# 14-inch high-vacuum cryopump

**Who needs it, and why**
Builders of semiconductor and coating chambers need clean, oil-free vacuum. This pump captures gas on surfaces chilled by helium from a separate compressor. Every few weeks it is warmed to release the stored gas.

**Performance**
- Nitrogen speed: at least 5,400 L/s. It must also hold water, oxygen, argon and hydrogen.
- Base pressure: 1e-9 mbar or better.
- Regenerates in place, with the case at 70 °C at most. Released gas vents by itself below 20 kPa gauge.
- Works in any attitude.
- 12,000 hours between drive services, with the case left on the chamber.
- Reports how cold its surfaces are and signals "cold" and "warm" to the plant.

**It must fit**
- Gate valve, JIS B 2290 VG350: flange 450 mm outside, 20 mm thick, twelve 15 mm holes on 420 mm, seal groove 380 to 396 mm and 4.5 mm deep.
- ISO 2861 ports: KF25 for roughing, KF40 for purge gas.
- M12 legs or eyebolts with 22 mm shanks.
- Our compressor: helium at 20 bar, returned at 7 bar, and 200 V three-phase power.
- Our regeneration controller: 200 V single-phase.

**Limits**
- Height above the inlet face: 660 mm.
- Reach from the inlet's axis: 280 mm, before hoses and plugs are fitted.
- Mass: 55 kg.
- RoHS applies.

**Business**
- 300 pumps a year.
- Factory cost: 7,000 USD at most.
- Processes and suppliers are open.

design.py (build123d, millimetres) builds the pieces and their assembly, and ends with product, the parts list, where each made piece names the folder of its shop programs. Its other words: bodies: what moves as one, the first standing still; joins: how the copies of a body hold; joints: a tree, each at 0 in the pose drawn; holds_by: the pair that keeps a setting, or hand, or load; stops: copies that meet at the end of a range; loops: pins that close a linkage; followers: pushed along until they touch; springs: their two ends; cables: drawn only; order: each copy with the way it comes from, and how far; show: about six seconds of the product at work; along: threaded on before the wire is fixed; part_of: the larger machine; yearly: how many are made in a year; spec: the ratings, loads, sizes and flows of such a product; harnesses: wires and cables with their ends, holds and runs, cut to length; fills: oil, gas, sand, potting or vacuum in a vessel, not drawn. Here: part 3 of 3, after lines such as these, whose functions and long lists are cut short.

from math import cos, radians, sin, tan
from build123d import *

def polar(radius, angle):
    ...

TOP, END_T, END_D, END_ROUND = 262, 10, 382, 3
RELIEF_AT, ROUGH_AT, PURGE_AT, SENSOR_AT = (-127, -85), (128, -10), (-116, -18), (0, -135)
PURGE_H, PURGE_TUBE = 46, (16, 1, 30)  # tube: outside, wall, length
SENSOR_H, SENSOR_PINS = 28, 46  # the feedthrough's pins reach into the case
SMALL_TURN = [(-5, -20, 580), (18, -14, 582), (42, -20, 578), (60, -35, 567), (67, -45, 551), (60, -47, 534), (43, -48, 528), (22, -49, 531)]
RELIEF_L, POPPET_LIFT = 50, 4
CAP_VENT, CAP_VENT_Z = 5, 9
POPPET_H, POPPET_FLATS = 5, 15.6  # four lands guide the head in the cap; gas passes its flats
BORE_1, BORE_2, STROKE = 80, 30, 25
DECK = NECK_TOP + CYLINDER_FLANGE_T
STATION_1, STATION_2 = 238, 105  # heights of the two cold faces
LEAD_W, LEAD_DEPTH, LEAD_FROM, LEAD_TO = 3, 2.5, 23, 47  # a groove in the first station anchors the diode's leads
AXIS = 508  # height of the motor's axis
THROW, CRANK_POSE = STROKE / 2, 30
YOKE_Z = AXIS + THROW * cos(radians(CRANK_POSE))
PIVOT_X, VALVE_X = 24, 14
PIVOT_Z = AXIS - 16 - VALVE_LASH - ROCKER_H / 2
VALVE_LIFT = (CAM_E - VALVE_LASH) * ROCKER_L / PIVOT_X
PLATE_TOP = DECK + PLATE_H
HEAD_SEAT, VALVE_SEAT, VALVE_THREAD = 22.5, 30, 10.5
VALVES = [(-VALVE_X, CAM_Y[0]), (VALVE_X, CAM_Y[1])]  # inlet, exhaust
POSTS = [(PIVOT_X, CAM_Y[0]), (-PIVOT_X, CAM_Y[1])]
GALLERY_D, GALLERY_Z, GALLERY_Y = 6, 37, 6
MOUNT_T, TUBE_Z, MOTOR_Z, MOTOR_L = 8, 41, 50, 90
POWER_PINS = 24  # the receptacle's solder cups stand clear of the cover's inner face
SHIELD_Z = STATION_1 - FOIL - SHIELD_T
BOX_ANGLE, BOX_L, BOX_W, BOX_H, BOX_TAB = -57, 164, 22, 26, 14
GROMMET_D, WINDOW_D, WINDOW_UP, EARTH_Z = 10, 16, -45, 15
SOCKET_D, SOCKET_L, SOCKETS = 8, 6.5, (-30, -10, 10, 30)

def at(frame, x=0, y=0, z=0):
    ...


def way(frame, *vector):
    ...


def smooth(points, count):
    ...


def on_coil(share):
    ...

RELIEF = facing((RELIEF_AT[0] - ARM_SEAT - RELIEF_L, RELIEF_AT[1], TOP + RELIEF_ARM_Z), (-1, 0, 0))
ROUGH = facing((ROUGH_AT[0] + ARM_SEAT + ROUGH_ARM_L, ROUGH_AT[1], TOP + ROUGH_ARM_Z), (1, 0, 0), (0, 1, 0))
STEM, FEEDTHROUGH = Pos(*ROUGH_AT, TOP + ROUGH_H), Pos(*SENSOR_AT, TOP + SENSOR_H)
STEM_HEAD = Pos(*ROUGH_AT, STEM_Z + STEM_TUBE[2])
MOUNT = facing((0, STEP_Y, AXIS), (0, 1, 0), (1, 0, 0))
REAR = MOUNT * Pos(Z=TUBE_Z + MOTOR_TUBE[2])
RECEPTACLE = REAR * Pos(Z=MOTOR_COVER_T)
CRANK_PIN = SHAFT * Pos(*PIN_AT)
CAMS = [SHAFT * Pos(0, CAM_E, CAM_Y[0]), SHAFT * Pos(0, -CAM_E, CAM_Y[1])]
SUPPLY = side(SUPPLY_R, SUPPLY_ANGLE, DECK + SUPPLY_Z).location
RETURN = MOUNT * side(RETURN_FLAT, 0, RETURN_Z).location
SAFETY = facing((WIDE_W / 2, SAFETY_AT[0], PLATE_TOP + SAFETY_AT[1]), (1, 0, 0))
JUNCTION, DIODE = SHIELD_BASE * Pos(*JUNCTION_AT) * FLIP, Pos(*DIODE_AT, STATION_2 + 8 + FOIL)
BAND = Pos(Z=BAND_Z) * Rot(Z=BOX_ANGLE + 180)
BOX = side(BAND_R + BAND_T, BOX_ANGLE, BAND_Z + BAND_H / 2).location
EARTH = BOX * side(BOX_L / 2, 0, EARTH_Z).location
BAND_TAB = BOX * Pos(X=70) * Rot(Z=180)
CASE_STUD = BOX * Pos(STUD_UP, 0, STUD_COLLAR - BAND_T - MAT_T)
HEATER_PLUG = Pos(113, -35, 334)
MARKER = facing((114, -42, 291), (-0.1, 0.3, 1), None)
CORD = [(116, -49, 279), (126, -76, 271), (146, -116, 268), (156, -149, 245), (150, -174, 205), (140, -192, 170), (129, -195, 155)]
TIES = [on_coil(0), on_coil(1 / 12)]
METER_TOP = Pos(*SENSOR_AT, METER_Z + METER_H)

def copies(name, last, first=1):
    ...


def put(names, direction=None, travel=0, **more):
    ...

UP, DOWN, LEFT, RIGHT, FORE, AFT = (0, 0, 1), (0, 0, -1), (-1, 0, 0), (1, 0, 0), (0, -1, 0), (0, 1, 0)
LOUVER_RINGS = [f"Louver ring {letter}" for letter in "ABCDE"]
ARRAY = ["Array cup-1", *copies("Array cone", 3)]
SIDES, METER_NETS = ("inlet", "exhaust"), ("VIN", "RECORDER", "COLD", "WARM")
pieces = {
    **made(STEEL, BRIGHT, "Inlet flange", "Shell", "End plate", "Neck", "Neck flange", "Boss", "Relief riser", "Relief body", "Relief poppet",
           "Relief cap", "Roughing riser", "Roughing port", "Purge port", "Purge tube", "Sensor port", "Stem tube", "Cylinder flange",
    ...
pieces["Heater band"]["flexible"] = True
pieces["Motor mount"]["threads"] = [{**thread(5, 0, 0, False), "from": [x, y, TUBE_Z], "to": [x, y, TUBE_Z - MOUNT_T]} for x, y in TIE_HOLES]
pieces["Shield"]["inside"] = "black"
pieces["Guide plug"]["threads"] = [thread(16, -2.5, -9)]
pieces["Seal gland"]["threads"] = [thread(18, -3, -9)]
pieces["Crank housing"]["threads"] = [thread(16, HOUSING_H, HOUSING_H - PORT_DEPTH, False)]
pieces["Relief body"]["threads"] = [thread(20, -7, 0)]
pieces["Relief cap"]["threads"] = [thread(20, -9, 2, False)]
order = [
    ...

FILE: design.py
    put(copies("Meter screw", 2), RIGHT, 10), put(copies("Meter screw", 4, 3), LEFT, 10),
    put("Heating mat-1", in_place="wound"), put("@band", in_place="opened"),
    put(copies("Draw bar", 2), way(BAND, *RIGHT), 20), put(copies("Band spring", 3), way(BAND, *AFT), 10),
    put(copies("Band screw", 3), way(BAND, *AFT), 45), put(copies("Band nut", 3), way(BAND, *FORE), 12), put("Earth nut-2", way(BOX, *UP), 12),
    put("@terminals", way(BOX, *UP), 30), put(copies("Terminal screw", 4), way(BOX, *UP), 30), put(["Cord marker-1", "Heater plug-1"], FORE, 20),
    put("Inlet O-ring-1", DOWN, 10),
]


def end(copy, by, frame, point, out, **more):
    return {"on": copy, "by": by, "at": at(frame, *point), "out": way(frame, *out), **more}


def twist_tie(place):
    """Two turns of coated wire round the coiled lead, with their ends crossed."""
    turns = [((*polar(5.2, 180 + 60 * k), 0.3 * k - 1.8), (*polar(1, 270 + 60 * k), 0)) for k in range(1, 12)]
    return [["frame", at(place, *point), way(place, *along)] for point, along in [((-13, 4, -1), (1, -0.6, 0)), *turns, ((-13, -4, 1), (-1, -0.6, 0))]]


coil = [at(on_coil(k / 24 % 1), *polar(-3, 3 * k)) for k in range(113)]  # five turns, each a fifth further round the bundle
coil[2:25] = smooth([tuple(coil[2]), *SMALL_TURN, tuple(coil[24])], 20)
anchor = [[*polar(20, 15 * k - 30), STATION_2 + 16 + k / 2] for k in range(44)]  # two turns of the diode's leads round the second station
harnesses = [
    {"name": "Motor leads", "after": "Motor tube-1",  # fed and fused by the compressor
     "ends": {"motor": end("Motor-1", "lead", MOUNT, (0, -30, MOTOR_Z + MOTOR_L), UP, row=RIGHT, pitch=2.5),
              "receptacle": end("Power receptacle-1", "solder", RECEPTACLE, (0, 0, -POWER_PINS), DOWN, row=RIGHT, pitch=3)},
     "runs": [["motor", 115, at(REAR, 24, -10, -19), at(REAR, 10, 24, -21), "receptacle"]],
     "wires": [[net, f"motor.{k}", f"receptacle.{k}", f"AWG22 PTFE 600 V {colour}", amps]
               for k, (net, colour, amps) in enumerate((("U", "red", 0.6), ("V", "white", 0.6), ("W", "black", 0.6), ("PE", "green-yellow", 0)), 1)]},
    {"name": "Thermocouple", "after": "Panel screw-1",  # its welded bead is crimped in the ring lug
     "ends": {"head": end("Thermocouple head-1", "lead", STEM_HEAD, (0, 0, 0), DOWN, row=RIGHT, pitch=1),
              "junction": end("Shield base-1", "ring M3", JUNCTION, (0, 0, 0), RIGHT, row=DOWN)},
     "runs": [{"via": ["head", 238, [*ROUGH_AT, TOP], [*ROUGH_AT, SHIELD_Z - 6], [115, ROUGH_AT[1], SHIELD_Z - 7], "junction"], "dressed": True}],
     "wires": [["K+>BEAD", "head.1", "junction.1", "AWG30 PTFE type K green", 0], ["K->BEAD", "head.2", "junction.1", "AWG30 PTFE type K white", 0]]},
    {"name": "Diode leads", "after": "Sensor feedthrough-1",  # laid through the open inlet, and bonded to both stations
     "ends": {"diode": end("Diode sensor-1", "solder", DIODE, (4, 0, 2), RIGHT, row=AFT, pitch=1),
              "pins": end("Sensor feedthrough-1", "solder", FEEDTHROUGH, (0, 4, 1 - SENSOR_PINS), AFT, row=RIGHT, pitch=3)},
     "holds": {"cold": {"by": "glue", "on": "Second station-1", "at": [0, -19.7, STATION_2 + 43], "along": UP},
               "warm": {"by": "glue", "on": "First station-1", "at": [0, -37, STATION_1 + LEAD_DEPTH - 0.8], "along": FORE}},
     "runs": [{"via": ["diode", 250, *anchor, "cold", 103, [0, -20, STATION_1 - 8], [0, -26, STATION_1 + 1], "warm", 95, "pins"], "dressed": True}],
     "wires": [["ANODE", "diode.1", "pins.1", "AWG36 PTFE manganin red", 0], ["GND", "diode.2", "pins.2", "AWG36 PTFE manganin black", 0]]},
    {"name": "Meter sockets", "after": "Socket nut-1",
     "ends": {"board": {"board": "Meter board-1", "ref": "J1"},
              **{net: end(f"Meter socket-{k + 1}", "solder", METER_TOP, (SOCKETS[k], 0, -SOCKET_L), DOWN, row=RIGHT, pitch=3) for k, net in enumerate(METER_NETS)}},
     "runs": [["board", length, net] for net, length in zip(METER_NETS, (48, 36, 42, 56))],
     "wires": [wire for k, net in enumerate(METER_NETS) for wire in ([net, f"board.{2 * k + 1}", f"{net}.1", "AWG28 PTFE red", 0.02],
                                                                     ["GND", f"board.{2 * k + 2}", f"{net}.2", "AWG28 PTFE black", 0.02])]},
    {"name": "Meter input", "after": "Meter nut-1",
     "ends": {"board": {"board": "Meter board-1", "ref": "J2"},
              "pins": end("Sensor feedthrough-1", "solder", FEEDTHROUGH, (0, 0, 23), UP, row=RIGHT, pitch=3)},
     "runs": [["board", 36, "pins"]],
     "wires": [["ANODE", "board.1", "pins.1", "AWG28 PTFE red", 0], ["GND", "board.2", "pins.2", "AWG28 PTFE black", 0]]},
    {"name": "Thermocouple lead",
     "ends": {"head": end("Thermocouple head-1", "lead", STEM_HEAD, (-6.5, 0, 7.5), LEFT),
              "gauge": {"by": "open", "at": at(STEM_HEAD, -12, -3, 14), "out": [-0.3, -0.1, 1]}},  # parked; goes to the user's gauge
     "runs": [{"via": ["head", 2004, *smooth([(108, -14, 444), (100, -28, 440), (76, -42, 456), (39, -62, 490), (12, -58, 526)], 12),
                       *coil, *smooth([(90, -36, 522), (96, -38, 501), (104, -27, 483), (111, -16, 469)], 5), "gauge"], "dressed": True}],
     "cables": [{"kind": "2x0.14 white thermocouple cable", "d": 2.6, "from": "head", "to": "gauge", "cores": [["K+", "1", "1", "green", 0], ["K-", "2", "2", "white", 0]]}]},
    {"name": "Heater cord", "after": "Band nut-1",  # fed and fused by the regeneration controller
     "ends": {"mat": end("Heating mat-1", "solder", BOX, (WINDOW_UP, 0, 4), UP, row=way(BOX, *AFT), pitch=6),
              "earth": end("Earth tab-1", "spade 4.8", EARTH, (5.5, 0, -11.5), DOWN, row=way(BOX, *AFT)),
              "band": end("Band earth tab-1", "spade 4.8", BAND_TAB, (18, 0, 4), RIGHT, row=way(BOX, *AFT)),
              "case": end("Case earth stud-1", "ring M4", CASE_STUD, (0, 0, 0), RIGHT, row=way(BOX, *UP)),
              "plug": {"drawn": "Heater plug-1", "by": "Mini-Fit 3", "at": at(HEATER_PLUG), "out": DOWN, "row": RIGHT, "fitted_in_place": True}},
     "holds": {"grip": {"by": "Cord grip-1", "at": at(BOX, 0, 0, BOX_H), "along": way(BOX, *UP)},
               "marker": {"at": at(MARKER), "along": way(MARKER, *UP)}},
     "runs": [["plug", 44, "marker"],
              {"via": ["marker", 255, *smooth(CORD, 14), "grip"], "cover": "grey sleeve", "dressed": True},
              ["grip", 55, at(BOX, WINDOW_UP / 2, 0, 13), "mat"], ["grip", 66, at(BOX, 12, 0, 12), at(BOX, 35, 0, 15), "earth"],
              ["earth", 65, at(BOX, 32, 5, 19), at(BOX, 24, 5, 10), "band"], ["band", 55, "case"]],
     "wires": [["L", "plug.1", "mat.1", "AWG20 PTFE 600 V black", 2.5], ["N", "plug.3", "mat.2", "AWG20 PTFE 600 V blue", 2.5],
               ["PE", "plug.2", "earth.1", "AWG20 PTFE 600 V green-yellow"], ["PE", "earth.1", "band.1", "AWG20 PTFE 600 V green-yellow"],
               ["PE", "band.1", "case.1", "AWG20 PTFE 600 V green-yellow"]]},
]

product = {
    "name": "High-vacuum cryopump, 14-inch",
    "yearly": 300,
    "part_of": "vacuum chamber",
    "pieces": pieces,
    "bodies": {
        "frame": [],
        "crank": ["Motor shaft-1", "Shaft key-1", "Eccentric-1", "Crank-1", "Set screw-1", "Retaining ring-1", "Shaft bearing inner-1",
                  "Drive bearing inner-1", *copies("Valve bearing inner", 2)],
        "drive roller": ["Drive bearing outer-1"],
        "displacers": ["Yoke-1", "Large expander spring-1", "Expander spring-1", "Mesh regenerator-1", "Shot regenerator-1",
                       *copies("Link pin", 2), *copies("Link screw", 4),
                       *[f"{stage} {name}" for stage in ("First", "Second") for name in ("displacer-1", "displacer cap-1", "seal-1", "retainer-1", "retainer-2")]],
        **{f"{name} roller": [f"Valve bearing outer-{k}"] for k, name in enumerate(SIDES, 1)},
        **{f"{name} rocker": [f"{piece}-{k}" for piece in ("Rocker", "Rocker bush", "Lash screw", "Lash nut")] for k, name in enumerate(SIDES, 1)},
        "inlet valve": ["Inlet valve-1", "Stem O-ring-1"],
        "exhaust valve": ["Exhaust valve-1"],
        "relief": ["Relief poppet-1"],
    },
    "joins": [
        # TIG, from the vacuum side where the torch reaches
        *[[name, "End plate-1", "weld"] for name in ("Shell-1", "Neck-1", "Relief riser-1", "Roughing riser-1", "Purge port-1", "Sensor port-1", *copies("Boss", 4))],
        *[[f"{a}-1", f"{b}-1", "weld"] for a, b in (("Shell", "Inlet flange"), ("Neck", "Neck flange"), ("Relief body", "Relief riser"),
                                                    ("Roughing port", "Roughing riser"), ("Purge tube", "Purge port"), ("Stem tube", "Thermocouple head"))],
        # Vacuum furnace
        *[[f"{a} cylinder-1", f"{b}-1", "braze"] for a, b in (("First", "Cylinder flange"), ("First", "First station"), ("Second", "First station"), ("Second", "Second station"))],
        # Silver solder by torch
        *[[name, "Shield-1", "solder"] for name in ("Shield base-1", *copies("Shield tab", 4))],
        *[[a, b, "solder"] for a, b in zip(copies("Tab nut", 4), copies("Shield tab", 4))],
        *[[f"{name}-1", "Louver cross-1", "solder"] for name in LOUVER_RINGS],
        *[[a, b, "solder"] for a, b in zip(ARRAY[1:], ARRAY)],  # in the nested hubs
        *[[a, b, "glue"] for a, b in zip(copies("Charcoal", 4), ARRAY)],
        *[[name, "Valve plate-1", "press"] for name in ("Bushing-1", *copies("Valve guide", 2), *copies("Housing dowel", 2))],
        ["Bushing-2", "Crank housing-1", "press"],
        *[[f"Rocker pin-{k}", f"Rocker post-{k}", "press"] for k in (1, 2)],
        *[[f"Rocker bush-{k}", f"Rocker-{k}", "press"] for k in (1, 2)],
        *[[name, "First displacer-1", "press"] for name in copies("Link pin", 2)],
        ["Stem fitting-1", "Stem tube-1", "crimp"],  # its nut swages a ferrule onto the tube
        ["Stem cap-1", "Thermocouple head-1", "press"], ["Dust cap-1", "Purge port-1", "press"],
        ["Heater band-1", "Heating mat-1", "clamp"], ["Heating mat-1", "Shell-1", "clamp"],
        ["Band earth tab-1", "Heater band-1", "weld"],  # two spots
        ["Case earth stud-1", "Shell-1", "weld"], ["Cord grip-1", "Terminal cover-1", "snap"],
        *[[name, "Heater band-1", "stake"] for name in copies("Band rivet", 2)],
        *[[name, "Heater band-1", "press"] for name in copies("Clinch nut", 4)],  # clinched: the sheet flows into an undercut
        *[[name, "Meter chassis-1", "press"] for name in copies("Standoff", 4)],  # clinched likewise
        # Anaerobic retaining compound, thread lock and thread seal
        *[[name, "Eccentric-1", "glue"] for name in copies("Valve bearing inner", 2)],
        ["Shaft bearing outer-1", "Motor mount-1", "glue"], ["Shaft bearing inner-1", "Motor shaft-1", "glue"], ["Set screw-1", "Crank-1", "glue"],
        *[[name, "Valve plate-1", "glue"] for name in ("Hollow screw-1", "Inlet plug-1", "Seal gland-1", *copies("Gallery plug", 2), *copies("Post screw", 2))],
        *[[name, "First displacer-1", "glue"] for name in copies("Link screw", 4)],
        *[[name, "Cylinder flange-1", "glue"] for name in copies("Head stud", 2)],
        ["Helium coupling-1", "Supply elbow-1", "glue"], ["Helium coupling-2", "Motor mount-1", "glue"],
    ],
    "joints": [
        {"name": "crank", "type": "hinge", "on": "frame", "moves": "crank", "at": at(MOUNT), "axis": AFT},
        {"name": "drive roller", "type": "hinge", "on": "crank", "moves": "drive roller", "at": at(CRANK_PIN), "axis": AFT},
        {"name": "stroke", "type": "slide", "on": "frame", "moves": "displacers", "at": [0, 0, PLATE_TOP], "axis": UP,
         "range": [AXIS - THROW - YOKE_Z, AXIS + THROW - YOKE_Z]},
        *[{"name": f"{name} roller", "type": "hinge", "on": "crank", "moves": f"{name} roller", "at": at(cam), "axis": AFT} for name, cam in zip(SIDES, CAMS)],
        *[{"name": f"{name} rocker", "type": "hinge", "on": "frame", "moves": f"{name} rocker", "at": [*xy, PIVOT_Z], "axis": axis, "range": [-2.2, 0]}
          for name, xy, axis in zip(SIDES, POSTS, (AFT, FORE))],
        *[{"name": f"{name} valve", "type": "slide", "on": "frame", "moves": f"{name} valve", "at": [*xy, PLATE_TOP], "axis": DOWN, "range": [0, VALVE_LIFT]}
          for name, xy in zip(SIDES, VALVES)],
        {"name": "relief", "type": "slide", "on": "frame", "moves": "relief", "at": at(RELIEF), "axis": LEFT, "range": [0, POPPET_LIFT], "holds_by": "load"},
    ],
    "loops": [{"between": ["displacers", "drive roller"], "type": "slot", "at": at(CRANK_PIN), "axis": AFT, "along": RIGHT}],
    "followers": [
        *[{"joint": f"{name} rocker", "between": [f"Rocker-{k}", f"Valve bearing outer-{k}"], "toward": 1} for k, name in enumerate(SIDES, 1)],
        *[{"joint": f"{name} valve", "between": [f"{name.title()} valve-1", f"Lash screw-{k}"], "toward": -1} for k, name in enumerate(SIDES, 1)],
    ],
    "stops": [
        *[{"joint": f"{name} valve", "at": 0, "between": [f"{name.title()} valve-1", "Valve plate-1"]} for name in SIDES],
        {"joint": "relief", "at": 0, "between": ["Relief poppet-1", "Relief body-1"]},  # it lands on the O-ring in this seat
        {"joint": "relief", "at": POPPET_LIFT, "between": ["Relief poppet-1", "Relief cap-1"]},
    ],
    "springs": [
        *[{"copy": f"Valve spring-{k + 1}", "from": ["frame", [*VALVES[k], DECK - 1]], "to": [f"{name} valve", [*VALVES[k], DECK + VALVE_SEAT - 4]]} for k, name in enumerate(SIDES)],
        {"copy": "Relief spring-1", "from": ["frame", at(RELIEF, 0, 0, 22)], "to": ["relief", at(RELIEF, 0, 0, POPPET_H)]},
    ],
    "fills": [{"in": "Shell-1", "of": "vacuum", "litres": 26}],  # in use, with inlet and purge port closed
    "harnesses": harnesses,
    "cables": [{"d": 1.6, "finish": "#d0203a plastic", "through": twist_tie(place)} for place in TIES],
    "order": order,
    "show": [{"move": {"crank": 1728}, "seconds": 4, "steady": True}, {"move": {"relief": POPPET_LIFT}, "seconds": 1}, {"move": {"relief": 0}, "seconds": 1}],
    "spec": {
        "mates": [["Inlet flange-1", "PCD 420"], ["Roughing port-1", "KF25 flange", at(ROUGH), RIGHT],
                  ["Purge port-1", "KF40 flange", [*PURGE_AT, TOP + PURGE_H], UP], ["Boss-1", "M12"]],
        "vacuum": [f"{name}-1" for name in ("Inlet flange", "Shell", "End plate", "Neck", "Neck flange", "Relief riser", "Relief body", "Roughing riser",
                                            "Roughing port", "Purge port", "Sensor port", "Cylinder flange", "First cylinder", "First station",
                                            "Second cylinder", "Second station", "Shield", "Shield base", "Louver cross", "Top panel", *LOUVER_RINGS)] + ARRAY,
        "mbar": 1e-9, "bake_c": 70, "bar": 20, "range_c": [-263, 70], "rpm": 72, "volts": 200, "watts": 600, "grams": 50000,
        "work": [{"drive": "crank", "by": "motor", "out": "stroke", "travel": STROKE, "newtons": 300, "rated": 5000}],
        "hot": {"Heating mat-1": 70},  # the most that the indium and the seals bear; the thermostat opens 15 K under it
        "loads": [{"in": f"{name}-1", "bar": 25} for name in ("First cylinder", "Second cylinder", "Motor tube", "Crank housing")],  # the safety valve's setting
        "flows": [
            {"of": "helium", "bar": 20, "in": at(SUPPLY, 0, 0, -12), "out": [-VALVE_X, GALLERY_Y, DECK], "open": {"crank": 270}, "shut": {"crank": 90}},
            {"of": "helium", "bar": 20, "in": [*VALVES[1], DECK - 6], "out": at(RETURN, 0, 0, -4), "open": {"crank": 90}, "shut": {"crank": 270}},
            {"of": "helium", "bar": 25, "in": [-VALVE_X, GALLERY_Y, DECK], "out": at(SAFETY, 0, 0, 4), "open": {"crank": 0}},  # both valves shut
            {"of": "nitrogen", "bar": 0.2, "in": [*RELIEF_AT, TOP], "out": at(RELIEF, 11, 0, CAP_VENT_Z), "open": {"relief": POPPET_LIFT}, "shut": {"relief": 0}},
        ],
    },
}
